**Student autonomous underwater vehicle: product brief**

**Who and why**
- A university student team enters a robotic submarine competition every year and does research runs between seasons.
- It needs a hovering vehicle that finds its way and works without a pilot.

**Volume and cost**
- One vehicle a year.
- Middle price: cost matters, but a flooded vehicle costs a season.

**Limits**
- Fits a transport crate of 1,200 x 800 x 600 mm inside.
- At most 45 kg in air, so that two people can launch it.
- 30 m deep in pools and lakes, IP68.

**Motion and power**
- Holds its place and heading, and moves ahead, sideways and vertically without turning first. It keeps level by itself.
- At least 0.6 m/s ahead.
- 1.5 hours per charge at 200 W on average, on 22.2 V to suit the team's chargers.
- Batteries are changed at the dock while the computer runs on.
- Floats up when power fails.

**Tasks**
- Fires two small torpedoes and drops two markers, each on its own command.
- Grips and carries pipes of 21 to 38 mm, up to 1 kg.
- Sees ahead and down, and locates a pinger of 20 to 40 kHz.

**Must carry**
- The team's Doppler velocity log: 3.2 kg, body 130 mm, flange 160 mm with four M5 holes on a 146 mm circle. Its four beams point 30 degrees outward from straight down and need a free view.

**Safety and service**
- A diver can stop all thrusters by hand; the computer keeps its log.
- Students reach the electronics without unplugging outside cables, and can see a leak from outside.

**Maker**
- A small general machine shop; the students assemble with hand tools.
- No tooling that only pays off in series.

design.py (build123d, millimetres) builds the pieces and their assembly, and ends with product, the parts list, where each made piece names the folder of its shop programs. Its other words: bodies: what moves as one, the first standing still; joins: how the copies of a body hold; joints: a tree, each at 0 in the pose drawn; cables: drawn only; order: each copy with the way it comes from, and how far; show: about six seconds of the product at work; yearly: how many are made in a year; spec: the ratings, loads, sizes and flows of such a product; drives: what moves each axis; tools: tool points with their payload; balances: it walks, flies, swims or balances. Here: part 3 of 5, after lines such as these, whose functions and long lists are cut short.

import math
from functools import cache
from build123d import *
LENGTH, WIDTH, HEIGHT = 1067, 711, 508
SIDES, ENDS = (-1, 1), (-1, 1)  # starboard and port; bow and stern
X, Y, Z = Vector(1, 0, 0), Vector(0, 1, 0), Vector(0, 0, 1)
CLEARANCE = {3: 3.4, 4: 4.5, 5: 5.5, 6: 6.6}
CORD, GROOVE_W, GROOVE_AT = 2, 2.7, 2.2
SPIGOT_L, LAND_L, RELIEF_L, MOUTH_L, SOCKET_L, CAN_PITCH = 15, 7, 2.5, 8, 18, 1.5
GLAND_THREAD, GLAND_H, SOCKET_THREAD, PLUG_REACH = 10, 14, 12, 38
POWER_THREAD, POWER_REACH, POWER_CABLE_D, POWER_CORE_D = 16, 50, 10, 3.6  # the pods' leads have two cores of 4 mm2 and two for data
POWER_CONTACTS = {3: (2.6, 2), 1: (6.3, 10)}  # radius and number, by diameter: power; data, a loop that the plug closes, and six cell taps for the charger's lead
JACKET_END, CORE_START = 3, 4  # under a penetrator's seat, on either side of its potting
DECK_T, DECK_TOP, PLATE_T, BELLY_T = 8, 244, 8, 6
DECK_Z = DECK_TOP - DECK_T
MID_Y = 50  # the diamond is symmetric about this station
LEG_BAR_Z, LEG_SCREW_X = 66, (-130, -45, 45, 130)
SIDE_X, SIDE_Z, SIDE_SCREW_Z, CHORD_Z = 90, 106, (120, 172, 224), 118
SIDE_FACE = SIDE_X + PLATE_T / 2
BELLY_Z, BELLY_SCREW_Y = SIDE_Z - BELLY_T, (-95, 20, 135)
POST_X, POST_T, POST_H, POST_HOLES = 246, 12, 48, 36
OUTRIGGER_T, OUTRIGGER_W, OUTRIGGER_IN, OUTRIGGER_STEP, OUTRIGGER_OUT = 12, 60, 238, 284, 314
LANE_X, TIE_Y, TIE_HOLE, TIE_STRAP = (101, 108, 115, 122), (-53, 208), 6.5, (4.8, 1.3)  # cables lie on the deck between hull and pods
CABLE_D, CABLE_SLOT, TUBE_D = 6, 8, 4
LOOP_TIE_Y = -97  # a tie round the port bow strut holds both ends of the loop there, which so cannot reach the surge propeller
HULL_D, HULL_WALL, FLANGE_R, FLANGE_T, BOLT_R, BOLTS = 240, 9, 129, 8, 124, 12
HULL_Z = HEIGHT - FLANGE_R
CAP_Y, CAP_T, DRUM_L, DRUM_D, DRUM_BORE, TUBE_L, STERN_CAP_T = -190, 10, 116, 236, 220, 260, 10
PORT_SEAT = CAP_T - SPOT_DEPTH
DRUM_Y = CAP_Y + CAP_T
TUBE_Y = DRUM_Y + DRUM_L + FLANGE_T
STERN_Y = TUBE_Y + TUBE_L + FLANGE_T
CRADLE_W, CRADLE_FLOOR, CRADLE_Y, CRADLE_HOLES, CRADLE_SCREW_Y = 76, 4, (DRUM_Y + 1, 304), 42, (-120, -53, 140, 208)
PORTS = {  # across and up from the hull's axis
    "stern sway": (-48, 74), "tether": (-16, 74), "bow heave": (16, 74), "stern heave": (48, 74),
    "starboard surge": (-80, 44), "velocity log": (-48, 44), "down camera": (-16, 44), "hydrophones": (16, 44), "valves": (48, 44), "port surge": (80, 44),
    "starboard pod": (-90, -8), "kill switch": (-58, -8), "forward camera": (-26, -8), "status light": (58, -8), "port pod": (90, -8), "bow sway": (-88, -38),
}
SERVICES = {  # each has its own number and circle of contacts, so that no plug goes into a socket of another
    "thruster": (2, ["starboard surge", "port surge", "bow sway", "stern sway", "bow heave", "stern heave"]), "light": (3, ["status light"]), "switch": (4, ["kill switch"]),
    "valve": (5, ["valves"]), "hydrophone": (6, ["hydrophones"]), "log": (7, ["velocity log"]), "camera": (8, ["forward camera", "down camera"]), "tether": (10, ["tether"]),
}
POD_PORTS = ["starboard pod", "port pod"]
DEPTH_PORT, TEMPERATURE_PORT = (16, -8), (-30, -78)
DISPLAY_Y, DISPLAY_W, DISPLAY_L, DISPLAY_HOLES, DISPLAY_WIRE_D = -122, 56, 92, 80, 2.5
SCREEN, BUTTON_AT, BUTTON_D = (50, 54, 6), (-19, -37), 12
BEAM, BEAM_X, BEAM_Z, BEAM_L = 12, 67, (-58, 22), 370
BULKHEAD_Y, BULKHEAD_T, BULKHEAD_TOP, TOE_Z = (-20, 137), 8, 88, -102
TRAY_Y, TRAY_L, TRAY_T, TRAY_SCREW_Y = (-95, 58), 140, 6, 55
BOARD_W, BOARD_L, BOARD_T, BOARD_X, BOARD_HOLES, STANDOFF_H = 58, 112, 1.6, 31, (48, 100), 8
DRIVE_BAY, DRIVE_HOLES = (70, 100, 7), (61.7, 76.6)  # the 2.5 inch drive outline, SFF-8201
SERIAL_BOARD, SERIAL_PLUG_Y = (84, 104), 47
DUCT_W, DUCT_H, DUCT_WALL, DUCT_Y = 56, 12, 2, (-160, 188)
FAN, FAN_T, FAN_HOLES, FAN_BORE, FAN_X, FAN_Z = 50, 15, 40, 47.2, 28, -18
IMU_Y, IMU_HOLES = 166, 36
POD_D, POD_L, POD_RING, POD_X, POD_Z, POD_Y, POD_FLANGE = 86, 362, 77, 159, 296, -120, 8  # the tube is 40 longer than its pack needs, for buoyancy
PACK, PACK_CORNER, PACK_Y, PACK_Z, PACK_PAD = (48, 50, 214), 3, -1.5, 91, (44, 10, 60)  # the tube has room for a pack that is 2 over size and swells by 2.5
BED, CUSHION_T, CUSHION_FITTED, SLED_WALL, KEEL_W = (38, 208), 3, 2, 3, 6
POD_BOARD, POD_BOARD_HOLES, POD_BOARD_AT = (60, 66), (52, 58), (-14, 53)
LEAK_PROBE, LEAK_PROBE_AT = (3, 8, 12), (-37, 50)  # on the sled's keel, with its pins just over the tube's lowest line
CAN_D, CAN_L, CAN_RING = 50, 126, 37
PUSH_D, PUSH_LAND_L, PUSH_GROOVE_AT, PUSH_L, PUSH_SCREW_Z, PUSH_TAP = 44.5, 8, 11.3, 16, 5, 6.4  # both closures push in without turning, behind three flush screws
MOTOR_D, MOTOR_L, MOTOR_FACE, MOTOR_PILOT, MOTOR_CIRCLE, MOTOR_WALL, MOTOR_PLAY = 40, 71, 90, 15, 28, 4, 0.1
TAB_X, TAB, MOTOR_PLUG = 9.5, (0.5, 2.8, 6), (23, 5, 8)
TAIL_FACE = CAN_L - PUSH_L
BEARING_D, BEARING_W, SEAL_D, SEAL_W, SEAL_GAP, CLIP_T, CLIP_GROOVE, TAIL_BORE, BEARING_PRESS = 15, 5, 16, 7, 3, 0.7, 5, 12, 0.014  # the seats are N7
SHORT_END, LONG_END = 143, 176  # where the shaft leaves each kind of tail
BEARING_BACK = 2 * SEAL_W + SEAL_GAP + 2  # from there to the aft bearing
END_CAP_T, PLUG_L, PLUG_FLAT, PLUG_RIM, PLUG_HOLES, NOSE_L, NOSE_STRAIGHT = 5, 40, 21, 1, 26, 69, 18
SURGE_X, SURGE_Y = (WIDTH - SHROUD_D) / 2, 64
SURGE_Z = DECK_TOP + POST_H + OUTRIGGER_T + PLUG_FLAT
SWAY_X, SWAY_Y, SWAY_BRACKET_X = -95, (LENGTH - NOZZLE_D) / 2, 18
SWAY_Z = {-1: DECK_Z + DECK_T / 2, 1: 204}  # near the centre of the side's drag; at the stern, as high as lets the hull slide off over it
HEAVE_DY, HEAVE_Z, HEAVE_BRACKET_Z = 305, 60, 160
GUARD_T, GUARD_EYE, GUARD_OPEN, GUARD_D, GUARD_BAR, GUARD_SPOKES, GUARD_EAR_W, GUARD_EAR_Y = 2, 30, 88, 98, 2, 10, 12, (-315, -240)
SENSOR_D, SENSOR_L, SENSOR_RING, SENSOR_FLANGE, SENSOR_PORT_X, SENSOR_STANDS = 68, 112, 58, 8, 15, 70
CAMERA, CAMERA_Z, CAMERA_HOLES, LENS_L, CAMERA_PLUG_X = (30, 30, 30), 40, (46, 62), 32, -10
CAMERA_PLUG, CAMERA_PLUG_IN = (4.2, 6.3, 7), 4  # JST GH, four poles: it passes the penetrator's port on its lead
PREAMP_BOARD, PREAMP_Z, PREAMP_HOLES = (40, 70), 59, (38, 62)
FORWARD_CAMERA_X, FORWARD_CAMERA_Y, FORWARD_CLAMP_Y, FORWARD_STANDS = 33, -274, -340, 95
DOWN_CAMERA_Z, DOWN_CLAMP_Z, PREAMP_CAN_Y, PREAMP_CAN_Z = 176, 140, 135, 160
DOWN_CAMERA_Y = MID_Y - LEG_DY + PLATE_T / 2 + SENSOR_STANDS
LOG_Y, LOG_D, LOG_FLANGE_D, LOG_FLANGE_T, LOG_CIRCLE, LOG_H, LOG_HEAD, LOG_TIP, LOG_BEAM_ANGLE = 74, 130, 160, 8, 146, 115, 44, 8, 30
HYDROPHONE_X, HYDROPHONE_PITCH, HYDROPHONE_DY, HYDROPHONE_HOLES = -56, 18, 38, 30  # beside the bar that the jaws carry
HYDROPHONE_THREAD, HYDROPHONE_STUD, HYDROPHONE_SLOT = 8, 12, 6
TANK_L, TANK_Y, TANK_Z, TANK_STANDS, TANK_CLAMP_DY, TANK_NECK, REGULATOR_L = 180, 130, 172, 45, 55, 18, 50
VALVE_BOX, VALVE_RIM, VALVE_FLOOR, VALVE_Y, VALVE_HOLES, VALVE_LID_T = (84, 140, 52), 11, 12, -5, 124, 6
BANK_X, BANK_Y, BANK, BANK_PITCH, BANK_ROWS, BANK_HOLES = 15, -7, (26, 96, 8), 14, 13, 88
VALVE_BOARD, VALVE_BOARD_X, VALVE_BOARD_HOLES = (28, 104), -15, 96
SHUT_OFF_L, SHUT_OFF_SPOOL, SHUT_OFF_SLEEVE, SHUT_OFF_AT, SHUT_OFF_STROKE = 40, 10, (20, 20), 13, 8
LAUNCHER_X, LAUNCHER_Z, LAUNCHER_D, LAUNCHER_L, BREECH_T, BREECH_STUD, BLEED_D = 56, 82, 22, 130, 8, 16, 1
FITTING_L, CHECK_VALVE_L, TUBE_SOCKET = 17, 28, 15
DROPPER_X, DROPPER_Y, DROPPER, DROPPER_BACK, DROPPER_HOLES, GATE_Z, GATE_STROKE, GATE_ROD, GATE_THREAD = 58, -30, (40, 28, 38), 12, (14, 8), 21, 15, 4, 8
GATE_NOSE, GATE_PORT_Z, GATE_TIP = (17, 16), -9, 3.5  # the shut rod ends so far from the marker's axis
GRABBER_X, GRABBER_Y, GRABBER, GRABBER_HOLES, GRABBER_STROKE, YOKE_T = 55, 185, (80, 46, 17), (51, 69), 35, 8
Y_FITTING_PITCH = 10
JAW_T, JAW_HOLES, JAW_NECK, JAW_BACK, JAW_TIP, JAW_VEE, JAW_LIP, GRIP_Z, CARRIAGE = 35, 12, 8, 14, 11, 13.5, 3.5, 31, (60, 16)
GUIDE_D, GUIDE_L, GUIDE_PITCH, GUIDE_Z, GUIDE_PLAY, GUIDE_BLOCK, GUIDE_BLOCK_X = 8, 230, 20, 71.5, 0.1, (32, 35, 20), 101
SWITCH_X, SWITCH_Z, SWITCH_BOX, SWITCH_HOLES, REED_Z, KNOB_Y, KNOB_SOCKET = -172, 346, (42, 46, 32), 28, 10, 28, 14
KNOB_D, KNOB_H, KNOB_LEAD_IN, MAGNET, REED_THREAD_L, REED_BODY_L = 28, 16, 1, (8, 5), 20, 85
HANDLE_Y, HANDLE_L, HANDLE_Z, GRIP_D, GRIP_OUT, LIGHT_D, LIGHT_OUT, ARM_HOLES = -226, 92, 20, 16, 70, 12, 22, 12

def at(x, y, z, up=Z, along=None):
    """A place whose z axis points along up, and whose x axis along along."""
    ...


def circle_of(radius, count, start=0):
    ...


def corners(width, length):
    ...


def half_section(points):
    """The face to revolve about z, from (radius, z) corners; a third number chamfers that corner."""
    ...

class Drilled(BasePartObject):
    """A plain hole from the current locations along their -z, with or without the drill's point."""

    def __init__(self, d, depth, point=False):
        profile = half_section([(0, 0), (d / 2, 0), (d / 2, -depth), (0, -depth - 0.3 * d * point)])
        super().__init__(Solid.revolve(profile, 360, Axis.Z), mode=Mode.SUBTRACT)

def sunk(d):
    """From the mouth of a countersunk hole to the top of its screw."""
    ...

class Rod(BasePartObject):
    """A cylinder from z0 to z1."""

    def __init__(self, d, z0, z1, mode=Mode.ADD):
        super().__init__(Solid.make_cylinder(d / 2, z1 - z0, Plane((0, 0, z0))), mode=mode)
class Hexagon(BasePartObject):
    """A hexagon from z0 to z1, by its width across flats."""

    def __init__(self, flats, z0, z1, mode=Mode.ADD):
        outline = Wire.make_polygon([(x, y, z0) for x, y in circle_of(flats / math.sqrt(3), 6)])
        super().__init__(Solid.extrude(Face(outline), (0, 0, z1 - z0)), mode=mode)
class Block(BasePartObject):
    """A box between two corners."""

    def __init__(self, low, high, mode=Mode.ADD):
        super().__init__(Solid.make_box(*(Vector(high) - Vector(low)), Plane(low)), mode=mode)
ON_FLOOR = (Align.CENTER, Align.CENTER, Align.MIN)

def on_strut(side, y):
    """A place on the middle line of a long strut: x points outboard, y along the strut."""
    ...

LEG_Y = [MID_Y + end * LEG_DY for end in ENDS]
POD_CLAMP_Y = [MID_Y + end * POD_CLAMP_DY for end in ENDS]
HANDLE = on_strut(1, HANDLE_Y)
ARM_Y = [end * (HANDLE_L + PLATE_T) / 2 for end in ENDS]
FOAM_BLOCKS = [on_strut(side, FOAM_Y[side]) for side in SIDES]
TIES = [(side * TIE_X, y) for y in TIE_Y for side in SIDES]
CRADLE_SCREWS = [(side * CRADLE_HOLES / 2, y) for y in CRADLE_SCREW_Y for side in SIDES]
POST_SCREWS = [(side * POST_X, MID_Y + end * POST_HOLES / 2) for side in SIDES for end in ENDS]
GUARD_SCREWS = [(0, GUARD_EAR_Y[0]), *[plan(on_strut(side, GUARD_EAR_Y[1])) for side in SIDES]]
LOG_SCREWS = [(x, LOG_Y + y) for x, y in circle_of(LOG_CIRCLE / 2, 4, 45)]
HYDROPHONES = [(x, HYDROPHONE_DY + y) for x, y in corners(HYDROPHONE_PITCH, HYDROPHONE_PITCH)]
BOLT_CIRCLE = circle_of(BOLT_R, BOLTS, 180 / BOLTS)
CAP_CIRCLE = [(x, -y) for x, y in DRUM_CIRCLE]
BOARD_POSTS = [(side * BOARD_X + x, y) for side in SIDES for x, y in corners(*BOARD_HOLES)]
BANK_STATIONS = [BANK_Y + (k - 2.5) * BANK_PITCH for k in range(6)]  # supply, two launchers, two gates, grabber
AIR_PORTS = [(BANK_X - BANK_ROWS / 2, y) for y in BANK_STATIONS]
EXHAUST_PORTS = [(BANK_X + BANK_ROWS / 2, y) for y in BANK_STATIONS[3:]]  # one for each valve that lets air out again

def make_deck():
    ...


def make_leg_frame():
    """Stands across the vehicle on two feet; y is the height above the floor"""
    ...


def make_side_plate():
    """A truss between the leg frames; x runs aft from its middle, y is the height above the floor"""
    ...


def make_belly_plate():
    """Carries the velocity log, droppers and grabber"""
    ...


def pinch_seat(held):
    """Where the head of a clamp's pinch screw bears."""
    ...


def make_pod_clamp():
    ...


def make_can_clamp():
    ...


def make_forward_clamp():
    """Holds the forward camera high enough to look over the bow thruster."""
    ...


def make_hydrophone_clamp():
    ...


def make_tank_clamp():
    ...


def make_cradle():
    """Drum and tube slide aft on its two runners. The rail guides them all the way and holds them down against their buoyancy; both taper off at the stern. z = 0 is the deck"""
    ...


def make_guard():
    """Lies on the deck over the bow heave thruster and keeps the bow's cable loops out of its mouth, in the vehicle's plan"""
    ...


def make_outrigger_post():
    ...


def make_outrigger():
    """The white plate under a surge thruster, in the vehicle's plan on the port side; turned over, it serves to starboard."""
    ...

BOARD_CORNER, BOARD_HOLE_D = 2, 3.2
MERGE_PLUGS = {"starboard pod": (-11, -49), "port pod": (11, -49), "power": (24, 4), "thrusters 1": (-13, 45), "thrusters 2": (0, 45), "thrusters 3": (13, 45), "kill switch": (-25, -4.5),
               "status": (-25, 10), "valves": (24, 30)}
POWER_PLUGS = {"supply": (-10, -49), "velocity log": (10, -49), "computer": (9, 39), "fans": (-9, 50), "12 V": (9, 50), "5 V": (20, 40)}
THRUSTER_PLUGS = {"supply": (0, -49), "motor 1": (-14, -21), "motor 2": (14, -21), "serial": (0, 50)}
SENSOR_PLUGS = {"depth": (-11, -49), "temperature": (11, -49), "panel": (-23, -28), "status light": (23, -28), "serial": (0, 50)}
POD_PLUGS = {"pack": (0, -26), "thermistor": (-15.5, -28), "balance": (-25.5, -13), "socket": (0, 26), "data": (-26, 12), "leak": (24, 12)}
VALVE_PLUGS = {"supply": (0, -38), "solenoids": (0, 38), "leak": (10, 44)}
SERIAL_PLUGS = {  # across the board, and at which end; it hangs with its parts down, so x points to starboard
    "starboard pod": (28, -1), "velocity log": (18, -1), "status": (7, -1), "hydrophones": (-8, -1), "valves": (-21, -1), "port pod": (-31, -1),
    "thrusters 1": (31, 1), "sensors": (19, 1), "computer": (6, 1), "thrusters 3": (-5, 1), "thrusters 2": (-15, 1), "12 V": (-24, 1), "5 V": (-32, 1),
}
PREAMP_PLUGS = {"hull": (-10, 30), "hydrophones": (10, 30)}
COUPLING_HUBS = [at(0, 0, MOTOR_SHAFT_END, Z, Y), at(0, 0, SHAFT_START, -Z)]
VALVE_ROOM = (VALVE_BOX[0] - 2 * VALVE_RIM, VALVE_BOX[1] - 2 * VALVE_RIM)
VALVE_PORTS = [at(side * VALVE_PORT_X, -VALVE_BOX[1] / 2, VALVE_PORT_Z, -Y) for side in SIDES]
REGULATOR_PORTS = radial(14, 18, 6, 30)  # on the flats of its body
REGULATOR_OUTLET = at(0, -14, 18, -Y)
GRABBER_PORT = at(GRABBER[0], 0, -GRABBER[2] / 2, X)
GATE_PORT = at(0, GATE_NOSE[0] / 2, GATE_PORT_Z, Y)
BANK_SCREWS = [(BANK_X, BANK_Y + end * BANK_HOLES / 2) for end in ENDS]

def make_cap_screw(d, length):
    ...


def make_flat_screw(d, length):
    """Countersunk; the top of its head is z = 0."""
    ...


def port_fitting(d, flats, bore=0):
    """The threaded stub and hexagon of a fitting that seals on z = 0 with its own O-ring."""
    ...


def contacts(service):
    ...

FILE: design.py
@cache
def make_plug(service):
    """In its socket's coordinates: the locking sleeve, then the moulded body, whose neoprene lip is drawn as it lies on the socket's nose."""
    with BuildPart() as plug:
        revolve(half_section([(7.5, 7), (10.5, 7, 0.5), (10.5, 26, 2), (7.5, 26), (7.5, 29), (4.5, PLUG_REACH), (0, PLUG_REACH), (0, 22), (5.5, 22), (5.5, 17), (7.5, 17)]), Axis.Z)
        with Locations(*contacts(service)):
            Rod(1.2, 17, 22)
    return plug.part


@cache
def make_power_socket():
    with BuildPart() as socket:
        add(port_fitting(POWER_THREAD, 24))
        Rod(20, 6, 16)
        Rod(16, 16, 26)
        Rod(10, -8, 4, mode=Mode.SUBTRACT)
        for d, circle in POWER_CONTACTS.items():
            with Locations(*circle_of(*circle)):
                Rod(d, 17.5, 26, mode=Mode.SUBTRACT)
    return socket.part


@cache
def make_power_plug():
    with BuildPart() as plug:
        revolve(half_section([(10, 7), (14, 7, 0.5), (14, 32, 2), (10, 32), (10, 38), (6.5, POWER_REACH), (0, POWER_REACH), (0, 26), (8, 26), (8, 17), (10, 17)]), Axis.Z)
        for d, circle in POWER_CONTACTS.items():
            with Locations(*circle_of(*circle)):
                Rod(d, 18, 26)
    return plug.part


@cache
def make_depth_sensor():
    with BuildPart() as sensor:
        add(port_fitting(SOCKET_THREAD, 19))
        Rod(10, -18, -8)
        Rod(16, 6, 16)
        Rod(3, 10, 16, mode=Mode.SUBTRACT)
    return sensor.part


@cache
def make_temperature_sensor():
    with BuildPart() as sensor:
        add(port_fitting(SOCKET_THREAD, 19))
        Rod(6, 6, 30)
    return sensor.part


@cache
def make_reed_switch():
    with BuildPart() as switch:
        Rod(8, -KNOB_Y, -REED_THREAD_L)
        Rod(GLAND_THREAD, -REED_THREAD_L, 0)
        Hexagon(14, 0, 16)
        revolve(half_section([(0, 16), (8, 16, 1), (8, REED_BODY_L - 20), (4.5, REED_BODY_L), (0, REED_BODY_L)]), Axis.Z)
    return switch.part


@cache
def make_hydrophone():
    with BuildPart() as element:
        Rod(HYDROPHONE_THREAD, -HYDROPHONE_STUD, 0)
        Rod(12, 0, 34)
        fillet(element.edges().sort_by(Axis.Z)[-1], 5)
    return element.part


@cache
def make_velocity_log():
    """The flange's seating face is z = 0; four transducers look down and outward along the diagonals, past a pipe in the jaws."""
    facets = [Rot(0, 0, 45 + 90 * k) * Pos(0, 0, -LOG_FLANGE_T - LOG_HEAD) * Rot(0, -LOG_BEAM_ANGLE, 0) for k in range(4)]
    with BuildPart() as log:
        Rod(LOG_D, LOG_TIP - LOG_FLANGE_T - LOG_HEAD, LOG_H)
        chamfer(log.edges().sort_by(Axis.Z)[-1], 4)
        with Locations(*facets):
            Block((-LOG_D, -LOG_D, -LOG_D), (LOG_D, LOG_D, 0), mode=Mode.SUBTRACT)
        with Locations(*[facet * Pos(44, 0, 0) for facet in facets]):
            Rod(44, -3, 1)
        Rod(LOG_FLANGE_D, -LOG_FLANGE_T, 0)
        with Locations(*[(x, y - LOG_Y) for x, y in LOG_SCREWS]):
            Drilled(CLEARANCE[5], LOG_FLANGE_T)
        Rod(14, LOG_H, LOG_H + 4)
    return log.part


@cache
def make_camera():
    """With its lens, in its can's coordinates."""
    front = CAMERA_Z + CAMERA[2]
    with BuildPart() as camera:
        Block((-CAMERA[0] / 2, -CAMERA[1] / 2, CAMERA_Z), (CAMERA[0] / 2, CAMERA[1] / 2, front))
        Rod(26, front, front + 6)
        Rod(30, front + 6, front + LENS_L)
        Rod(22, front + LENS_L - 2, front + LENS_L, mode=Mode.SUBTRACT)
        with Locations(*[at(0, -CAMERA[1] / 2, z, -Y) for z in CAMERA_HOLES]):
            Drilled(3, 6)
        with Locations((CAMERA_PLUG_X, 0, CAMERA_Z)):
            Box(*CAMERA_PLUG[:2], CAMERA_PLUG_IN, align=ON_FLOOR, mode=Mode.SUBTRACT)  # JST GH socket
    return camera.part


@cache
def make_camera_lead_plug():
    """The camera's back is z = 0."""
    with BuildPart() as plug:
        with Locations((0, 0, CAMERA_PLUG_IN - CAMERA_PLUG[2])):
            Box(*CAMERA_PLUG, align=ON_FLOOR)
    return plug.part


@cache
def make_pack():
    with BuildPart() as pack:
        with BuildSketch():
            RectangleRounded(*PACK[:2], PACK_CORNER)
        extrude(amount=PACK[2])
    return pack.part


@cache
def make_leak_probe():
    """Glued on by its back, x = 0; two pins reach down to z = 0."""
    thickness, width, height = LEAK_PROBE
    with BuildPart() as probe:
        Block((0, -width / 2, 2), (thickness, width / 2, height))
        with Locations(*[(thickness / 2, side * 2, 0) for side in SIDES]):
            Rod(1, 0, 3)
    return probe.part


@cache
def make_computer():
    """Board, heat sink, memory and sockets."""
    with BuildPart() as computer:
        Box(2 * BOARD_X + BOARD_W, 120, BOARD_T, align=ON_FLOOR)
        with Locations(*corners(2 * BOARD_X + BOARD_HOLES[0], BOARD_HOLES[1])):
            Hole(BOARD_HOLE_D / 2)
        Block((-34, -22, BOARD_T), (34, 46, 8))
        with GridLocations(6, 0, 12, 1):
            Block((-0.8, -22, 8), (0.8, 46, 34))
        Block((42, -34, BOARD_T), (46, 34, 30))
        with GridLocations(22, 0, 4, 1):
            Block((-8, -60, BOARD_T), (8, -40, 16))
    return computer.part


@cache
def make_disk():
    """It hangs from z = 0."""
    with BuildPart() as disk:
        Box(*DRIVE_BAY, align=(Align.CENTER, Align.CENTER, Align.MAX))
        with Locations(*corners(*DRIVE_HOLES)):
            Drilled(3, 5)
    return disk.part


@cache
def make_imu():
    with BuildPart() as imu:
        Box(44, 25, 3, align=ON_FLOOR)
        Box(28, 25, 11, align=ON_FLOOR)
        with GridLocations(IMU_HOLES, 0, 2, 1):
            Hole(CLEARANCE[3] / 2)
    return imu.part


@cache
def make_fan_frame():
    with BuildPart() as frame:
        with BuildSketch():
            RectangleRounded(FAN, FAN, 4)
            Circle(FAN_BORE / 2, mode=Mode.SUBTRACT)
            with Locations(*corners(FAN_HOLES, FAN_HOLES)):
                Circle(4.3 / 2, mode=Mode.SUBTRACT)
        extrude(amount=FAN_T)
        with PolarLocations(0, 3):
            Block((0, -1.5, 0), (FAN_BORE / 2 + 0.5, 1.5, 2.2))
        Rod(25, 0, 2.2)
        Rod(3, 2.2, 10)
    return frame.part


@cache
def make_fan_rotor():
    with BuildPart() as rotor:
        Rod(25, 2.4, FAN_T - 1)
        with Locations(*[Rot(0, 0, 360 * k / 7) * Pos(17, 0, 8.5) * Rot(40, 0, 0) for k in range(7)]):
            Box(11, 12, 0.8)
        Rod(3.1, 2.4, 10.1, mode=Mode.SUBTRACT)
    return rotor.part


@cache
def make_screen():
    with BuildPart() as screen:
        Box(*SCREEN, align=(Align.CENTER, Align.CENTER, Align.MAX))
    return screen.part


@cache
def make_button():
    with BuildPart() as button:
        revolve(half_section([(0, -SCREEN[2]), (BUTTON_D / 2, -SCREEN[2]), (BUTTON_D / 2, 0, 0.5), (0, 0)]), Axis.Z)
    return button.part


@cache
def make_status_light():
    with BuildPart() as light:
        Rod(LIGHT_D, 0, HANDLE_L)
        with Locations(at(0, 0, 0, -Z), at(0, 0, HANDLE_L)):
            Drilled(4, 10)
    return light.part


@cache
def make_air_tank():
    r = CAN_D / 2
    with BuildPart() as tank:
        with BuildSketch(Plane.XZ):
            with BuildLine():
                Polyline((r, TANK_L - 34), (r, 4), (r - 4, 0), (0, 0), (0, 6), (r - 4, 6), (r - 4, TANK_L - 34), (TANK_NECK / 2, TANK_L - 18), (TANK_NECK / 2, TANK_L), (13, TANK_L), (13, TANK_L - 12))
                TangentArc((r, TANK_L - 34), (13, TANK_L - 12), tangent=(0, 1))
            make_face()
        revolve(axis=Axis.Z)
    return tank.part


@cache
def make_regulator():
    """Its outlet faces -y, its gauge +y; the fill nipple and the bleed screw that empties the tank face outboard."""
    _, gauge, nipple, bleed, _, burst_disc = REGULATOR_PORTS
    with BuildPart() as regulator:
        Rod(TANK_NECK, -14, 0)
        Hexagon(28, 0, REGULATOR_L - 12)
        Rod(22, REGULATOR_L - 12, REGULATOR_L)
        with Locations(gauge):
            Rod(9, 0, 5)
            Rod(24, 5, 16)
        with Locations(nipple, burst_disc):
            Hexagon(11, 0, 4)
        with Locations(nipple):
            Rod(8, 4, 18)
        with Locations(bleed):
            Rod(6, 0, 3)
            Rod(11, 3, 8)
        with Locations(REGULATOR_OUTLET):
            Drilled(5, 6)
    return regulator.part


@cache
def make_shut_off_valve():
    """The spool of a hand slide valve, between two hexagons that stop its sleeve."""
    with BuildPart() as valve:
        Rod(5, -4, 0)
        Hexagon(14, 0, SHUT_OFF_AT - SHUT_OFF_STROKE)
        Rod(SHUT_OFF_SPOOL, 0, SHUT_OFF_L)
        Hexagon(14, SHUT_OFF_AT + SHUT_OFF_SLEEVE[1], SHUT_OFF_L)
        Hole(2.5 / 2)
        with Locations((0, 0, SHUT_OFF_L)):
            Drilled(5, 6)
    return valve.part


@cache
def make_shut_off_sleeve():
    """Drawn open. Pushed toward the regulator, it shuts the supply off and vents tube and valve bank."""
    bore, r, end = SHUT_OFF_SPOOL / 2 + 0.03, SHUT_OFF_SLEEVE[0] / 2, SHUT_OFF_AT + SHUT_OFF_SLEEVE[1]
    with BuildPart() as sleeve:
        revolve(half_section([(bore, SHUT_OFF_AT), (r, SHUT_OFF_AT, 1), (r, SHUT_OFF_AT + 4), (r - 2, SHUT_OFF_AT + 7), (r - 2, end - 7), (r, end - 4), (r, end, 1), (bore, end)]), Axis.Z)
    return sleeve.part


@cache
def make_air_fitting(length):
    """Plain, or longer with a check valve in it."""
    with BuildPart() as fitting:
        Rod(5, -4, 0)
        Hexagon(10, 0, 4)
        Rod(9.8, 4, length - 2)
        Rod(8, length - 2, length)
        Hole(2.5 / 2)
        Rod(TUBE_D, length - TUBE_SOCKET, length, mode=Mode.SUBTRACT)
    return fitting.part


@cache
def make_y_fitting():
    """Feeds its own cylinder, and passes the air on to the other."""
    with BuildPart() as fitting:
        Rod(5, -4, 0)
        Hexagon(10, 0, 4)
        with BuildSketch(Plane.XY.offset(4)):
            SlotCenterToCenter(Y_FITTING_PITCH, 9.8, rotation=90)
        extrude(amount=18)
        Rod(2.5, -4, 10, mode=Mode.SUBTRACT)
        Block((-1.25, -Y_FITTING_PITCH / 2, 8), (1.25, Y_FITTING_PITCH / 2, 12), mode=Mode.SUBTRACT)
        with GridLocations(0, Y_FITTING_PITCH, 1, 2):
            Rod(4, 11, 22, mode=Mode.SUBTRACT)
    return fitting.part


@cache
def make_valve_bank():
    """Five solenoid valves on a bottom-ported manifold, in the valve box's plan. They share only the supply: the launchers' valves have no exhaust, the others each their own."""
    with BuildPart() as bank:
        with Locations((BANK_X, BANK_Y)):
            Box(*BANK, align=ON_FLOOR)
        with Locations(*[(BANK_X, y, BANK[2]) for y in BANK_STATIONS[1:]]):
            Box(BANK[0], 10, 24, align=ON_FLOOR)
        with Locations(*BANK_SCREWS):
            Hole(CLEARANCE[3] / 2)
        with Locations(*AIR_PORTS, *EXHAUST_PORTS):
            Rod(2.5, 0, 5, mode=Mode.SUBTRACT)
    return bank.part


@cache
def make_gate_cylinder():
    """Its threaded nose points to +z from the shoulder at z = 0. Air comes in at the hexagon, on the rod's side of the piston; the spring's room behind that is open to the water."""
    flats, length = GATE_NOSE
    with BuildPart() as cylinder:
        Rod(GATE_THREAD, 0, 8)
        Hexagon(flats, -length, 0)
        Rod(12, -44, -length)
        Rod(GATE_ROD + 0.06, -20, 8, mode=Mode.SUBTRACT)
        Rod(10, -22 - GATE_STROKE, -18, mode=Mode.SUBTRACT)
        Rod(9.2, -18, -17, mode=Mode.SUBTRACT)
        with Locations(GATE_PORT):
            Drilled(5, 5)
        with Locations((0, 3.7)):
            Rod(1.5, -17, GATE_PORT_Z, mode=Mode.SUBTRACT)
        Rod(2, -44, -22 - GATE_STROKE, mode=Mode.SUBTRACT)
    return cylinder.part


@cache
def make_gate_rod():
    with BuildPart() as rod:
        Rod(GATE_ROD, -18, DROPPER[0] - DROPPER_BACK - GATE_TIP)
        chamfer(rod.edges().sort_by(Axis.Z)[-1], 0.5)
        Rod(9.9, -22, -18)
    return rod.part


@cache
def make_grabber_cylinder():
    """It hangs from z = 0; its two rods leave the face x = 0 toward -x. A breather in each side floods the springs' rooms, so that the depth does not hold the jaws shut."""
    length, width, height = GRABBER
    with BuildPart() as cylinder:
        Block((0, -width / 2, -height), (length, width / 2, 0))
        with Locations(*[at(0, end * 11, -height / 2, -X) for end in ENDS]):
            Drilled(6.06, 10)
        with Locations(*[at(10, end * 11, -height / 2, -X) for end in ENDS]):
            Drilled(10, GRABBER_STROKE + 20)
            Rod(8.5, 0, 3, mode=Mode.SUBTRACT)
        with Locations(*[at(8.5, end * width / 2, -height / 2, end * Y) for end in ENDS]):
            Drilled(2.5, width / 2 - 11)
        with Locations(*[(x, 0) for x in GRABBER_HOLES]):
            Hole(CLEARANCE[4] / 2)
        with Locations(GRABBER_PORT):
            Drilled(5, 6)
    return cylinder.part


@cache
def make_grabber_rods():
    _, width, height = GRABBER
    with BuildPart() as rods:
        Block((-YOKE_T, 1 - width / 2, 1 - height), (0, width / 2 - 1, -1))
        with Locations(*[at(0, end * 11, -height / 2, X) for end in ENDS]):
            Rod(6, 0, 10 + GRABBER_STROKE)
            Rod(9.9, 10 + GRABBER_STROKE, 16 + GRABBER_STROKE)
        with Locations(*[at(-YOKE_T, end * JAW_HOLES / 2, -height / 2, -X) for end in ENDS]):
            Drilled(3, 7)
    return rods.part


# ---------------------------------------------------------------- the units' places in the vehicle
SURGE = [at(side * SURGE_X, SURGE_Y, SURGE_Z, Y, -X) for side in SIDES]
SWAY = [at(SWAY_X, end * SWAY_Y, SWAY_Z[end], X) for end in ENDS]
HEAVE = [at(0, MID_Y + end * HEAVE_DY, HEAVE_Z) for end in ENDS]
SHORT, THRUSTERS = SWAY + HEAVE, SURGE + SWAY + HEAVE
THRUSTER_NAMES = ["starboard surge", "port surge", "bow sway", "stern sway", "bow heave", "stern heave"]
TAIL_ENDS = [t * Pos(0, 0, LONG_END) for t in SURGE] + [t * Pos(0, 0, SHORT_END) for t in SHORT]

BEARINGS = [b for t, end in zip(THRUSTERS, TAIL_ENDS) for b in (t * Pos(0, 0, TAIL_FACE), end * Pos(0, 0, -BEARING_BACK - BEARING_W))]
RING_AT, PUSH_RING_AT = GROOVE_AT + GROOVE_W / 2, PUSH_GROOVE_AT + GROOVE_W / 2
HUBS = [t * hub for t in THRUSTERS for hub in COUPLING_HUBS]

CAP = at(0, DRUM_Y, HULL_Z, -Y)
DRUM = at(0, DRUM_Y, HULL_Z, Y)
COLLARS = [at(0, TUBE_Y - FLANGE_T, HULL_Z, Y), at(0, STERN_Y, HULL_Z, -Y, -X)]
STERN_CAP = at(0, STERN_Y, HULL_Z, Y)
HULL_SCREWS = [*[CAP * Pos(x, y, CAP_T) for x, y in CAP_CIRCLE], *[DRUM * at(x, y, DRUM_L - FLANGE_T, -Z) for x, y in BOLT_CIRCLE], *[STERN_CAP * Pos(x, y, STERN_CAP_T) for x, y in BOLT_CIRCLE]]
DISPLAY = Pos(0, DISPLAY_Y, HEIGHT)
TRAYS = [Pos(0, y, HULL_Z + z + BEAM / 2) for z in BEAM_Z for y in TRAY_Y]  # lower fore and aft, then upper
SLOTS = [tray * Pos(side * BOARD_X, 0, TRAY_T + STANDOFF_H) for tray in TRAYS for side in SIDES]
MERGE_BOARD, POWER_BOARD, SENSOR_BOARD, THRUSTER_BOARDS = SLOTS[0], SLOTS[1], SLOTS[6], [SLOTS[4], SLOTS[5], SLOTS[7]]
COMPUTER = TRAYS[1] * Pos(0, 0, TRAY_T + STANDOFF_H)
SERIAL = TRAYS[2] * at(0, 0, -STANDOFF_H, -Z, -X)
RACK_POSTS = [tray * Pos(x, y, TRAY_T) for tray in TRAYS for x, y in BOARD_POSTS if tray is not TRAYS[1] or abs(x) > BOARD_X]
DUCT_Z = HULL_Z + BULKHEAD_TOP - DUCT_H
FAN_PLATE = at(0, DRUM_Y + BEAM_L + TRAY_T, HULL_Z, -Y)
FANS = [FAN_PLATE * Pos(side * FAN_X, FAN_Z, TRAY_T) for side in SIDES]

PODS = [at(side * POD_X, POD_Y, POD_Z, Y, -X) for side in SIDES]
POD_CAPS = [cap for pod in PODS for cap in (pod, pod * at(0, 0, POD_L, -Z))]
POD_BOARDS = [pod * at(0, *POD_BOARD_AT, Y) for pod in PODS]
SOCKET = {port: CAP * Pos(x, y, PORT_SEAT) for port, (x, y) in PORTS.items()}
SOCKETS = {service: [SOCKET[port] for port in ports] for service, (_, ports) in SERVICES.items()}
POD_SOCKETS = [pod * at(0, 0, -POD_FLANGE, -Z) for pod in PODS]
POWER_SOCKETS = [SOCKET[port] for port in POD_PORTS] + POD_SOCKETS

CANS = [at(FORWARD_CAMERA_X, FORWARD_CAMERA_Y, DECK_TOP + FORWARD_STANDS, -Y), at(0, DOWN_CAMERA_Y, DOWN_CAMERA_Z, -Z),
        at(SIDE_FACE + SENSOR_STANDS, PREAMP_CAN_Y, PREAMP_CAN_Z, -Z, Y)]
CAN_PORTS = [[can * at(side * SENSOR_PORT_X, 0, -SENSOR_FLANGE, -Z) for can in CANS] for side in SIDES]
SHELF_Y = -CAMERA[1] / 2
PREAMP = CANS[2] * at(0, SHELF_Y + STANDOFF_H, PREAMP_Z, Y)
HYDROPHONE_BRACKET = Pos(HYDROPHONE_X, LEG_Y[1], LEG_BAR_Z - BELLY_T)

POD_CLAMPS = [at(side * POD_X, y, POD_Z, -side * Y, side * X) for side in SIDES for y in POD_CLAMP_Y]
CAN_CLAMPS = [at(FORWARD_CAMERA_X, FORWARD_CLAMP_Y, DECK_TOP + FORWARD_STANDS, -Y), at(0, DOWN_CAMERA_Y, DOWN_CLAMP_Z), at(SIDE_FACE + SENSOR_STANDS, PREAMP_CAN_Y, CHORD_Z)]
TANK_CLAMPS = [at(-SIDE_FACE - TANK_STANDS, MID_Y + end * TANK_CLAMP_DY, TANK_Z, -Y, -X) for end in ENDS]
SWAY_BRACKETS = [at(SWAY_BRACKET_X, end * SWAY_Y, SWAY_Z[end], -X, end * Y) for end in ENDS]
HEAVE_BRACKETS = [at(0, MID_Y + end * HEAVE_DY, HEAVE_BRACKET_Z, Z, end * Y) for end in ENDS]
PINCHES = [clamp * pinch_seat(held) for clamps, held in ((POD_CLAMPS, POD_D), (CAN_CLAMPS, SENSOR_D), (TANK_CLAMPS + SWAY_BRACKETS + HEAVE_BRACKETS, CAN_D)) for clamp in clamps]
OUTRIGGER_Z = DECK_TOP + POST_H
OUTRIGGER_SEATS = [*[at(x, y, OUTRIGGER_Z + OUTRIGGER_T) for x, y in POST_SCREWS],
                   *[t * at(0, -PLUG_FLAT - OUTRIGGER_T, (end * PLUG_HOLES - PLUG_L) / 2, -Y) for t in SURGE for end in ENDS]]

TANK = at(-SIDE_FACE - TANK_STANDS, TANK_Y, TANK_Z, -Y)
VALVES = Pos(SIDE_FACE + VALVE_BOX[0] / 2, VALVE_Y, CHORD_Z - VALVE_FLOOR / 2)
VALVE_DRIVER = VALVES * Pos(VALVE_BOARD_X, 0, VALVE_FLOOR + STANDOFF_H)
LEAK_PROBES = [*[pod * at(KEEL_W / 2, *LEAK_PROBE_AT, Y) for pod in PODS], VALVES * at(BANK_X, VALVE_ROOM[1] / 2, VALVE_FLOOR + 1, Z, -Y)]
LAUNCHERS = [at(side * LAUNCHER_X, LEG_Y[0] - PLATE_T / 2, LAUNCHER_Z, -Y) for side in SIDES]
DROPPERS = [at(side * DROPPER_X, DROPPER_Y, BELLY_Z - DROPPER[2], Z, side * X) for side in SIDES]
GATES = [at(side * (DROPPER_X + DROPPER[0] - DROPPER_BACK), DROPPER_Y, BELLY_Z - DROPPER[2] + GATE_Z, -side * X, side * Z) for side in SIDES]
GRABBERS = [at(side * GRABBER_X, GRABBER_Y, BELLY_Z, Z, side * X) for side in SIDES]
JAWS = [grabber * at(-YOKE_T, 0, -GRABBER[2] / 2, Y, -X) for grabber in GRABBERS]
GUIDE_BLOCKS = [at(side * GUIDE_BLOCK_X, GRABBER_Y, BELLY_Z - GRABBER[2], Z, side * X) for side in SIDES]
BANK_PORTS, EXHAUSTS = ([VALVES * at(x, y, 0, -Z) for x, y in ports] for ports in (AIR_PORTS, EXHAUST_PORTS))
SHUT_OFF = TANK * Pos(0, 0, TANK_L) * REGULATOR_OUTLET
AIR_FITTINGS = [SHUT_OFF * Pos(0, 0, SHUT_OFF_L), *BANK_PORTS, *[gate * GATE_PORT for gate in GATES], GRABBERS[0] * GRABBER_PORT]
CHECK_VALVES = [launcher * at(0, 0, -BREECH_STUD, -Z) for launcher in LAUNCHERS]  # they keep the water of an empty barrel out of the valves
GRABBER_Y_FITTING = GRABBERS[1] * GRABBER_PORT
PENETRATORS = [*[t * at(0, -PLUG_FLAT, -PLUG_L / 2, -Y) for t in SURGE], *[t * at(0, 0, -END_CAP_T, -Z) for t in SHORT], *CAN_PORTS[0], CAN_PORTS[1][2], VALVES * VALVE_PORTS[0]]
SWITCH = Pos(SWITCH_X, DRUM_Y, SWITCH_Z)
KNOB = SWITCH * Pos(0, KNOB_Y, SWITCH_BOX[2])
LOOP_TIE = Pos(0, 0, DECK_Z) * on_strut(1, LOOP_TIE_Y) * at(0, 0, 0, -Y)
RED_TIE = Pos(0, 0, DECK_TOP + CABLE_D) * FOAM_BLOCKS[0] * at(0, 0, 0, Y)  # its head is on top
CABLE_TIES = [*[at(x, y, DECK_Z, math.copysign(1, -x) * Y, math.copysign(1, x) * X) for x, y in TIES], LOOP_TIE]
ARMS = [Pos(0, 0, DECK_TOP) * HANDLE * at(0, y, 0, -Y) for y in ARM_Y]
HANDLE_BARS = [Pos(0, 0, DECK_TOP) * HANDLE * at(out, -HANDLE_L / 2, HANDLE_Z, Y) for out in (GRIP_OUT, LIGHT_OUT)]


# ---------------------------------------------------------------- cables
JACKET, AIR_TUBE = "black rubber", "#1c1f24 plastic"
RED, ORANGE_WIRE, YELLOW, WHITE, GREY, BLACK_WIRE = "#b3261e plastic", "#d9822b plastic", "#d8c35a plastic", "#dedbd0 plastic", "#8a8a86 plastic", "black plastic"
POLES = [(-1, BLACK_WIRE), (1, RED)]
LANE_Z, LOOP = DECK_TOP + CABLE_D / 2, 120


def cable(d, finish, *route, bend=None):
    """A cable along straight runs between the route's corners, each rounded as widely as its runs and bend allow."""
    points = [Vector(p) for p in route]
    runs = [b - a for a, b in zip(points, points[1:])]
    ways = [run.normalized() for run in runs]
    turns = [0, *(math.tan(math.radians(a.get_angle(b)) / 2) for a, b in zip(ways, ways[1:])), 0]
    room = [run.length / max(a + b, 1e-6) for run, a, b in zip(runs, turns, turns[1:])]
    through = [(points[0], ways[0])]
    for k in range(1, len(runs)):
        radius, before, after = min(bend or 6 * d, room[k - 1], room[k]), ways[k - 1], ways[k]
        if turns[k] > 0.01:
            middle = points[k] + (after - before).normalized() * radius * (math.hypot(1, turns[k]) - 1)
            through += [(points[k] - before * radius * turns[k], before), *[(middle, (before + after).normalized())] * (turns[k] > 0.5), (points[k] + after * radius * turns[k], after)]
    through.append((points[-1], ways[-1]))
    kept = [here for here, following in zip(through, through[1:]) if (following[0] - here[0]).length > 0.5] + through[-1:]
    return {"d": d, "finish": finish, "through": [["vehicle", [round(v, 2) for v in p], [round(v, 4) for v in way]] for p, way in kept]}


def within(place, *points):
    return [(place * Pos(*p)).position for p in points]


def out_of(place, start, reach):
    """The first two corners of a cable that leaves a plug or fitting along its axis."""
    return within(place, (0, 0, start), (0, 0, start + reach))


def into(place, end, reach):
    return out_of(place, end, reach)[::-1]


def wet(port, reach, *route, bend=40):
    """An outside cable from one of the hull's plugs."""
    return cable(CABLE_D, JACKET, *out_of(SOCKET[port], PLUG_REACH, reach), *route, bend=bend)


def pod_lead(k, reach, route, pod_reach):
    return cable(POWER_CABLE_D, JACKET, *out_of(POWER_SOCKETS[k], POWER_REACH, reach), *route, *into(POD_SOCKETS[k], POWER_REACH, pod_reach), bend=LOOP)


def laned(port, reach, column, knee, lane, *route, lift=0):
    """It comes down ahead of the hull at x = column, turns aft at the height knee, and runs in its lane. The route begins with the station where it leaves that."""
    (port_x, port_z), x, y = PORTS[port], math.copysign(LANE_X[lane], column), DRUM_Y - PORT_SEAT - PLUG_REACH - reach
    return wet(port, reach, (column, y, HULL_Z + port_z - abs(column - port_x) - 24), (column, y, knee), (x, DRUM_Y - 8, LANE_Z + 30), (x, DRUM_Y + 36, LANE_Z + lift), (x, route[0], LANE_Z + lift), *route[1:])


def through_tie(outboard, before, after):
    return within(LOOP_TIE, (outboard, LANE_Z - DECK_Z, before), (outboard, LANE_Z - DECK_Z, -after))


def gland(k, reach=24):
    return within(PENETRATORS[k], (0, 0, GLAND_H + reach), (0, 0, GLAND_H), (0, 0, -JACKET_END))


def fitting(place, reach, mouth=FITTING_L, socket=TUBE_SOCKET):
    return within(place, (0, 0, mouth + reach), (0, 0, mouth), (0, 0, mouth - socket))


def air(k, reach, *route):
    return cable(TUBE_D, AIR_TUBE, *fitting(AIR_FITTINGS[k], reach)[::-1], *route)


WET_CABLES = [
    wet("kill switch", 66, (-48, -410, 330), (-112, -478, 300), (-205, -470, 300), (-232, -360, 320), *into(SWITCH * at(0, 0, REED_Z, -Y), REED_BODY_L, 40), bend=LOOP),
    pod_lead(0, 70, [(-84, -352, 335), (-165, -352, 300)], 94),
    pod_lead(1, 42, [], 104),
    wet("forward camera", 66, (-14, -385, 352), (-14, -385, 296), (-24, -290, 326), (-28, -226, 339), *gland(6, 26)),
    cable(4, JACKET, *out_of(SOCKET["status light"], PLUG_REACH, 15), (100, -243, 320), *into(HANDLE_BARS[1] * at(0, 0, 64, -X), LIGHT_D / 2, 20)),
    wet("bow sway", 56, (-92, -345, 290), (-86, -420, 255), (-141, -446, 243), *gland(2, 27)),
    wet("bow heave", 33, (-8, -261, 400), (-12, -258, 360), (-52, -240, 340), (-62, -216, 266), (-76, -216, 20), *gland(4, 25)),
    laned("stern heave", 36, 82, 280, 1, 226, (84, 252, LANE_Z + 14), (70, 270, LANE_Z - 14), (70, 270, 20), *gland(5, 25)),
    laned("hydrophones", 27, 72, 277, 0, 60, (104, 92, 206), *gland(8, 24)),
    laned("valves", 23, 76, 312, 2, -93, (113, -93, 215), (122, -110, 185), *gland(10, 21), lift=10),
    wet("port surge", 26, (112, -253, 350), (122, -196, 296), *through_tie(-5, 56, 14), (236, -6, 276), (292, -30, 272), (256, -96, 278), (312, -160, 284), (290, -240, 292), (216, -220, 292), (204, -170, 270),
        *through_tie(4, 40, 30), (208, -8, LANE_Z + 1), (210, 18, 212), (250, 44, 212), *gland(1, 68), bend=LOOP),
    laned("down camera", 40, -68, 284, 0, -116, (-64, -93, 258), (-44, -93, 216), *gland(7, 24)),
    laned("velocity log", 33, -76, 296, 1, 30, (-56, LOG_Y, DECK_TOP - 5.5), *into(Pos(0, LOG_Y, BELLY_Z), LOG_H + 4, 19.5)),
    laned("stern sway", 26, -104, 300, 2, 298, (-94, 330, LANE_Z), (-66, 384, LANE_Z + 10), (-136, 440, 222), *gland(3, 22)),
    wet("starboard surge", 21, (-112, -250, 385), (-136, -240, 226), (-176, -120, 228), (-232, 44, 226), *gland(0, 64)),
    *[cable(2.5, JACKET, *[p + Vector(x, y - HYDROPHONE_DY) * 0.15 for p in (*gland(9)[::-1], Vector(168, 250, 206), Vector(110, 258, 112))],
            *into(HYDROPHONE_BRACKET * Pos(x, y), HYDROPHONE_STUD, 32)) for x, y in HYDROPHONES],
]
TIE_TAIL = cable(2.5, RED, *within(RED_TIE, (8, -3, 0)), (-150, 334, 254), (-186, 330, 254), (-222, 298, 254), (-238, 262, 250), (-238, 240, 248), bend=LOOP)  # the red tie's stiff tail
Y_PORTS = [GRABBER_Y_FITTING * Pos(0, side * Y_FITTING_PITCH / 2) for side in SIDES]
AIR_TUBES = [
    air(0, 44, (-110, -105, 54), (110, -105, 54), *fitting(AIR_FITTINGS[1], 36)),
    air(2, 16, (104, -62, LAUNCHER_Z), *fitting(CHECK_VALVES[1], 18, CHECK_VALVE_L)),
    air(3, 20, (172, -19, 75), (172, -98, 62), (-92, -98, 62), (-92, -62, LAUNCHER_Z), *fitting(CHECK_VALVES[0], 18, CHECK_VALVE_L)),
    air(4, 25, (60, -2, 70), (-124, -2, 70), (-128, 24, 76), *fitting(AIR_FITTINGS[7], 26)),
    air(5, 12.5, *fitting(AIR_FITTINGS[8], 13.5)),
    air(6, 18, (208, 70, 80), (208, 150, 90), *fitting(Y_PORTS[1], 44, 22, 11)),
    cable(TUBE_D, AIR_TUBE, *fitting(Y_PORTS[0], 14, 22, 11)[::-1], (171, 209, 74), (130, 209, 72), (-130, 209, 72), (-168, 209, 74), *fitting(AIR_FITTINGS[9], 16)),
]


def dry(port, reach):
    """The first corners of an inside cable, from the back of one of the hull's sockets."""
    return into(SOCKET[port], -CAP_T - reach, CAP_T + reach + 4)


def rack(*points):
    """Points whose height is measured from the hull's axis."""
    return [(x, y, HULL_Z + z) for x, y, z in points]


def onto(board, plug, reach=22):
    return into(board * Pos(*plug), BOARD_T, reach)


def off(board, plug, reach=22):
    return onto(board, plug, reach)[::-1]


def serial(plug, reach=16):
    """The last corners of a cable into one of the plugs at the serial board's ends."""
    x, end = SERIAL_PLUGS[plug]
    return into(SERIAL * at(x, end * SERIAL_PLUG_Y, BOARD_T + 1.3, end * Y), 0, reach)


def computer(x, reach=20):
    return into(COMPUTER * Pos(x, -50), 16, reach)


def pod_core(port, side, colour, reach):
    """One power core from a pod's socket to its pin of the XT60 plug on the merge board, the pin on that side of the plug's middle."""
    (x, y), up = MERGE_PLUGS[port], -side * math.copysign(POWER_CORE_D / 2 + 0.1, PORTS[port][0])
    start = into(SOCKET[port] * Pos(0, up), -CAP_T - reach, CAP_T + reach + 4)
    return cable(POWER_CORE_D, colour, *start, *onto(MERGE_BOARD, (x + side * 3.6, y), 28.4 + up))


def motor_plug(board, k):
    return onto(THRUSTER_BOARDS[board], THRUSTER_PLUGS[f"motor {k}"], 25)


POWER_WIRING = [
    *[pod_core(port, side * pole, colour, 26) for side, port in zip(SIDES, POD_PORTS) for pole, colour in POLES],
    cable(2.5, WHITE, *dry("kill switch", 12), *rack((-56, -150, 4)), *onto(MERGE_BOARD, MERGE_PLUGS["kill switch"], 36)),
    cable(2.5, YELLOW, *dry("valves", 8), *rack((48, -172, 4), (20, -120, 4)), *onto(MERGE_BOARD, MERGE_PLUGS["valves"], 40)),
    cable(4, RED, *off(MERGE_BOARD, MERGE_PLUGS["power"]), *onto(POWER_BOARD, POWER_PLUGS["supply"])),
    cable(5, RED, *off(MERGE_BOARD, MERGE_PLUGS["thrusters 1"], 28), *rack((-84, -60, -8), (-84, -84, 50), (-56, -122, 80)), *onto(THRUSTER_BOARDS[0], THRUSTER_PLUGS["supply"], 27)),
    cable(5, RED, *off(MERGE_BOARD, MERGE_PLUGS["thrusters 2"], 32), *rack((0, -78, -4), (84, -76, -6), (84, -84, 50), (56, -122, 80)), *onto(THRUSTER_BOARDS[1], THRUSTER_PLUGS["supply"], 27)),
    cable(5, RED, *off(MERGE_BOARD, MERGE_PLUGS["thrusters 3"], 24), *rack((84, -40, -4), (82, -14, 56), (58, 9, 74)), *onto(THRUSTER_BOARDS[2], THRUSTER_PLUGS["supply"], 27)),
    cable(4, ORANGE_WIRE, *dry("starboard surge", 20), *rack((-70, -136, 66)), *motor_plug(0, 1)),
    cable(4, YELLOW, *dry("bow sway", 18), *rack((-98, -150, 0), (-90, -140, 40), (-68, -152, 78), (-40, -128, 64)), *motor_plug(0, 2)),
    cable(4, ORANGE_WIRE, *dry("bow heave", 4), *rack((14, -160, 68)), *motor_plug(1, 1)),
    cable(4, ORANGE_WIRE, *dry("port surge", 20), *rack((70, -136, 66)), *motor_plug(1, 2)),
    cable(4, YELLOW, *dry("stern sway", 14), *rack((-40, -110, 86), (-46, -50, 62), (-42, -5, 58), (-48, 50, 78), (-44, 85, 70), (-10, 80, 68)), *motor_plug(2, 1)),
    cable(4, ORANGE_WIRE, *dry("stern heave", 14), *rack((40, -110, 86), (48, -50, 62), (44, -5, 58), (36, 50, 84), (34, 116, 82), (68, 104, 72)), *motor_plug(2, 2)),
    cable(3, YELLOW, *off(POWER_BOARD, POWER_PLUGS["computer"], 34), *computer(15)),
    cable(2.5, RED, *off(POWER_BOARD, POWER_PLUGS["velocity log"], 34), *rack((-40, -172, 6), (-48, -172, 30)), *dry("velocity log", 8)[::-1]),
    cable(2, RED, *off(POWER_BOARD, POWER_PLUGS["5 V"], 30), *rack((32, -31, -2)), *serial("5 V")),
    cable(2, YELLOW, *off(POWER_BOARD, POWER_PLUGS["12 V"], 20), *rack((24, -31, -8)), *serial("12 V")),
    *[cable(1.6, colour, *off(POWER_BOARD * Pos(2.5 * side + 1.25 * pole, 0), POWER_PLUGS["fans"], 42), *rack((side * 49 + pole, -10, 10), (side * 49 + pole, 150, 10)),
            *into(fan * at(pole, FAN / 2, FAN_T / 2, Y), 0, 8)) for side, fan in zip(SIDES, FANS) for pole, colour in POLES],
]
SIGNAL_WIRING = [
    *[cable(2, WHITE, *start, *rack(*route), *serial(port, 20)) for port, start, route in (
        ("starboard pod", into(SOCKET["starboard pod"] * Pos(3.4, 0), -CAP_T - 8, CAP_T + 12), [(-72, -170, 4), (-44, -172, 12)]),
        ("port pod", into(SOCKET["port pod"] * Pos(-3.4, 0), -CAP_T - 8, CAP_T + 12), [(72, -170, 4), (46, -172, 12)]),
        ("velocity log", dry("velocity log", 8), [(-40, -172, 26)]), ("hydrophones", dry("hydrophones", 8), [(12, -172, 26)]), ("valves", dry("valves", 8), [(40, -172, 26)]))],
    cable(2, WHITE, *off(MERGE_BOARD, MERGE_PLUGS["status"], 42), *rack((-30, -130, 6), (-20, -166, 4)), *serial("status", 20)),
    cable(3, GREY, *dry("forward camera", 12), *rack((-26, -140, 2), (-27, -60, 2)), *computer(-29, 24)),
    cable(3, GREY, *dry("down camera", 10), *rack((-14, -172, 0), (-14, -60, 2)), *computer(-15, 24)),
    cable(3, GREY, *dry("tether", 4), *rack((-14, -162, 83), (-14, 110, 83), (-14, 122, 100), (-50, 122, 90), (-82, 90, 50), (-82, 30, 2)), *computer(-37, 22)),
    cable(3, GREY, *into(Pos(0, IMU_Y, DUCT_Z + DUCT_WALL) * at(8, -12.5, 5, -Y), 0, 30)[::-1], *rack((6, -173, 83), (0, -175, 2), (3, -60, 2)), *computer(7, 24)),
    cable(2.5, GREY, *serial("computer")[::-1], *rack((-6, -31, 0)), *computer(-7, 22)),
    cable(2, RED, *into(TRAYS[3] * at(20, -DRIVE_BAY[1] / 2, -DRIVE_BAY[2] / 2, -Y), 0, 16)[::-1], *rack((30, -8, 0)), *computer(33, 18)),
    *[cable(2, WHITE, *off(THRUSTER_BOARDS[k], THRUSTER_PLUGS["serial"], 20), *rack((side * 80, -36, 62), (side * 80, -31, 2), (side * 44, -31, 2)), *serial(f"thrusters {k + 1}"))
      for k, side in enumerate(SIDES)],
    *[cable(2.5, colour, *off(board, plug, 26), *rack((side * 60, 120, 80), (side * 56, 40, 76), (side * 80, 0, 54), (side * 80, -8, 6), (side * 36, -8, 4), (-SERIAL_PLUGS[line][0], -31, -1)), *serial(line))
      for board, plug, colour, side, line in ((SENSOR_BOARD, SENSOR_PLUGS["serial"], ORANGE_WIRE, -1, "sensors"), (THRUSTER_BOARDS[2], THRUSTER_PLUGS["serial"], WHITE, 1, "thrusters 3"))],
    cable(2, WHITE, *out_of(CAP * at(*DEPTH_PORT, PORT_SEAT, -Z), 18, 8), *rack((10, -160, 12), (-30, -174, 22), (-34, -172, 50), (-36, -160, 70), (-34, -60, 72), (-34, -30, 60)), *onto(SENSOR_BOARD, SENSOR_PLUGS["depth"], 16)),
    cable(2, YELLOW, *out_of(CAP * at(*TEMPERATURE_PORT, PORT_SEAT, -Z), 8, 16), *rack((-78, -150, -66), (-94, -120, 10), (-62, -70, 76), (-50, -34, 56)), *onto(SENSOR_BOARD, SENSOR_PLUGS["temperature"], 14)),
    cable(2, YELLOW, *dry("status light", 20), *rack((92, -130, 40), (60, -80, 80), (34, -36, 56), (24, -5, 58)), *onto(SENSOR_BOARD, SENSOR_PLUGS["status light"], 18)),
    cable(2.5, RED, *out_of(DISPLAY * at(0, 0, 0, -Z), SCREEN[2], 35), *rack((-40, -70, 94), (-46, 0, 92)), *onto(SENSOR_BOARD, SENSOR_PLUGS["panel"], 42)),
    *[cable(1.2, colour, *within(DISPLAY, *[(BUTTON_AT[0] + side * 0.7, y, 1.5 - SCREEN[2]) for y in (BUTTON_AT[1] + BUTTON_D / 2, -SCREEN[1] / 2)])) for side, colour in POLES],
]
MOTOR_BACK = MOTOR_FACE - MOTOR_L
# A loop of the motor's leads lets the closure lie beside the can while the plug goes on
SERVICE_LOOP = [(x, y, 6.5 + 0.7 * k) for k, (x, y) in enumerate([(TAB_X + 1, 0), (TAB_X + 1, TAB_X), (-TAB_X, TAB_X), (-TAB_X, -TAB_X)])]
SERVICE_LOOP += [(TAB_X, -TAB_X - 2, MOTOR_BACK - 5), (TAB_X, -MOTOR_PLUG[1] / 2, MOTOR_BACK - 4)]
CAMERA_LOOP = [(-SENSOR_PORT_X, 0, 16), (-SENSOR_PORT_X, 18, 18), (SENSOR_PORT_X, 18, 21), (SENSOR_PORT_X, 0, 24), (CAMERA_PLUG_X, 0, 26)]
# Leads pass their ports with bare crimp contacts, which click into the plugs' housings inside
LEADS = [  # inside thrusters, pods, cans and valve box
    *[cable(1.5, colour, *within(t, *([(side, CORE_START - PLUG_FLAT, -PLUG_L / 2), (side, 0, -PLUG_L / 2)] if k < 2 else [(side, 0, CORE_START - END_CAP_T)]),
                                 (side, 0, 6.5), *[(side * x, side * y, z) for x, y, z in SERVICE_LOOP]), bend=TAB_X) for k, t in enumerate(THRUSTERS) for side, colour in POLES],
    *[lead for pod, board in zip(PODS, POD_BOARDS) for lead in (
        *[cable(POWER_CORE_D, colour, *within(pod, (side * 1.9, 0, -POD_FLANGE - 4), (side * 1.9, 0, 10)), *onto(board * Pos(side * 3.6, 0), POD_PLUGS["socket"], 18)) for side, colour in POLES],
        *[cable(POWER_CORE_D, colour, *within(pod, (side * 3.6, 9.6, PACK_Z)), *onto(board * Pos(side * 3.6, 0), POD_PLUGS["pack"])) for side, colour in POLES],
        cable(1.5, WHITE, *within(pod, (POD_PLUGS["thermistor"][0], 2, PACK_Z)), *onto(board, POD_PLUGS["thermistor"], 14.4)),
        cable(3, ORANGE_WIRE, *within(pod, (-14, 9.6, PACK_Z), (-14, 9.6, PACK_Z - 8)), *onto(board, POD_PLUGS["balance"])),
        cable(3, YELLOW, *within(pod, (0, 3.1, -POD_FLANGE - 4), (0, 3.1, 8), (-8, 14, 22)), *onto(board, POD_PLUGS["data"])),
        cable(1.2, GREY, *within(pod, (4.5, -28, 46), (4.5, -28, 38), (21, -25, 24), (21, -25, 11.5), (23, -6, 11.5)), *onto(board, POD_PLUGS["leak"], 11), bend=5))],
    *[cable(2, GREY, *within(can, (-SENSOR_PORT_X, 0, CORE_START - SENSOR_FLANGE), *CAMERA_LOOP, (CAMERA_PLUG_X, 0, CAMERA_Z + CAMERA_PLUG_IN - CAMERA_PLUG[2]))) for can in CANS[:2]],
    *[cable(1.6, GREY, *within(CANS[2], (side * SENSOR_PORT_X, 0, CORE_START - SENSOR_FLANGE), (side * SENSOR_PORT_X, 0, SPIGOT_L + 1)), *onto(PREAMP, plug, 21)) for side, plug in zip(SIDES, PREAMP_PLUGS.values())],
    cable(2.5, YELLOW, *out_of(VALVES * VALVE_PORTS[0], -CORE_START, -10), *onto(VALVE_DRIVER, VALVE_PLUGS["supply"], 14)),
    cable(1.2, GREY, *within(LEAK_PROBES[2], (1.5, -4, 9), (1.5, -12, 11)), *onto(VALVE_DRIVER, VALVE_PLUGS["leak"], 12), bend=5),
    *[cable(1.5, RED, *off(VALVE_DRIVER * Pos(2.5 * (k - 2.5), 0), VALVE_PLUGS["solenoids"], 19), *into(VALVES * at(BANK_X, y, VALVE_FLOOR + 29, -X), BANK[0] / 2, 8))
      for k, y in enumerate(BANK_STATIONS[1:])],
]
CABLES = WET_CABLES + AIR_TUBES + POWER_WIRING + SIGNAL_WIRING + LEADS + [TIE_TAIL]


if __name__ == "__main__":
    assembly = Compound(children=[
        Pos(0, 0, DECK_Z) * make_deck(),  # Deck-1
        *[at(0, y, 0, -Y) * make_leg_frame() for y in LEG_Y],  # Leg frame
        *[at(side * SIDE_X, MID_Y, 0, X) * make_side_plate() for side in SIDES],  # Side plate
        Pos(0, 0, BELLY_Z) * make_belly_plate(),  # Belly plate-1
        Pos(0, 0, DECK_TOP) * make_cradle(),  # Cradle-1
        *[Pos(x, y, DECK_TOP + CRADLE_FLOOR) * sunk(4) * make_flat_screw(4, 10) for x, y in CRADLE_SCREWS],  # Cradle screw
        Pos(0, 0, DECK_TOP) * make_guard(),  # Guard-1
        *[Pos(x, y, DECK_TOP + GUARD_T) * make_cap_screw(4, 10) for x, y in GUARD_SCREWS],  # Guard screw
        *[at(side * POST_X, MID_Y, DECK_TOP + POST_H / 2, X) * make_outrigger_post() for side in SIDES],  # Outrigger post
        *[at(0, 0, OUTRIGGER_Z + OUTRIGGER_T / 2, side * Z, side * X) * make_outrigger() for side in SIDES],  # Outrigger
        *[place * make_pod_clamp() for place in POD_CLAMPS],  # Pod clamp
        CAN_CLAMPS[0] * make_forward_clamp(),  # Forward clamp-1
        CAN_CLAMPS[1] * make_can_clamp(),  # Can clamp-1
        CAN_CLAMPS[2] * make_hydrophone_clamp(),  # Hydrophone clamp-1
        *[place * make_tank_clamp() for place in TANK_CLAMPS],  # Tank clamp
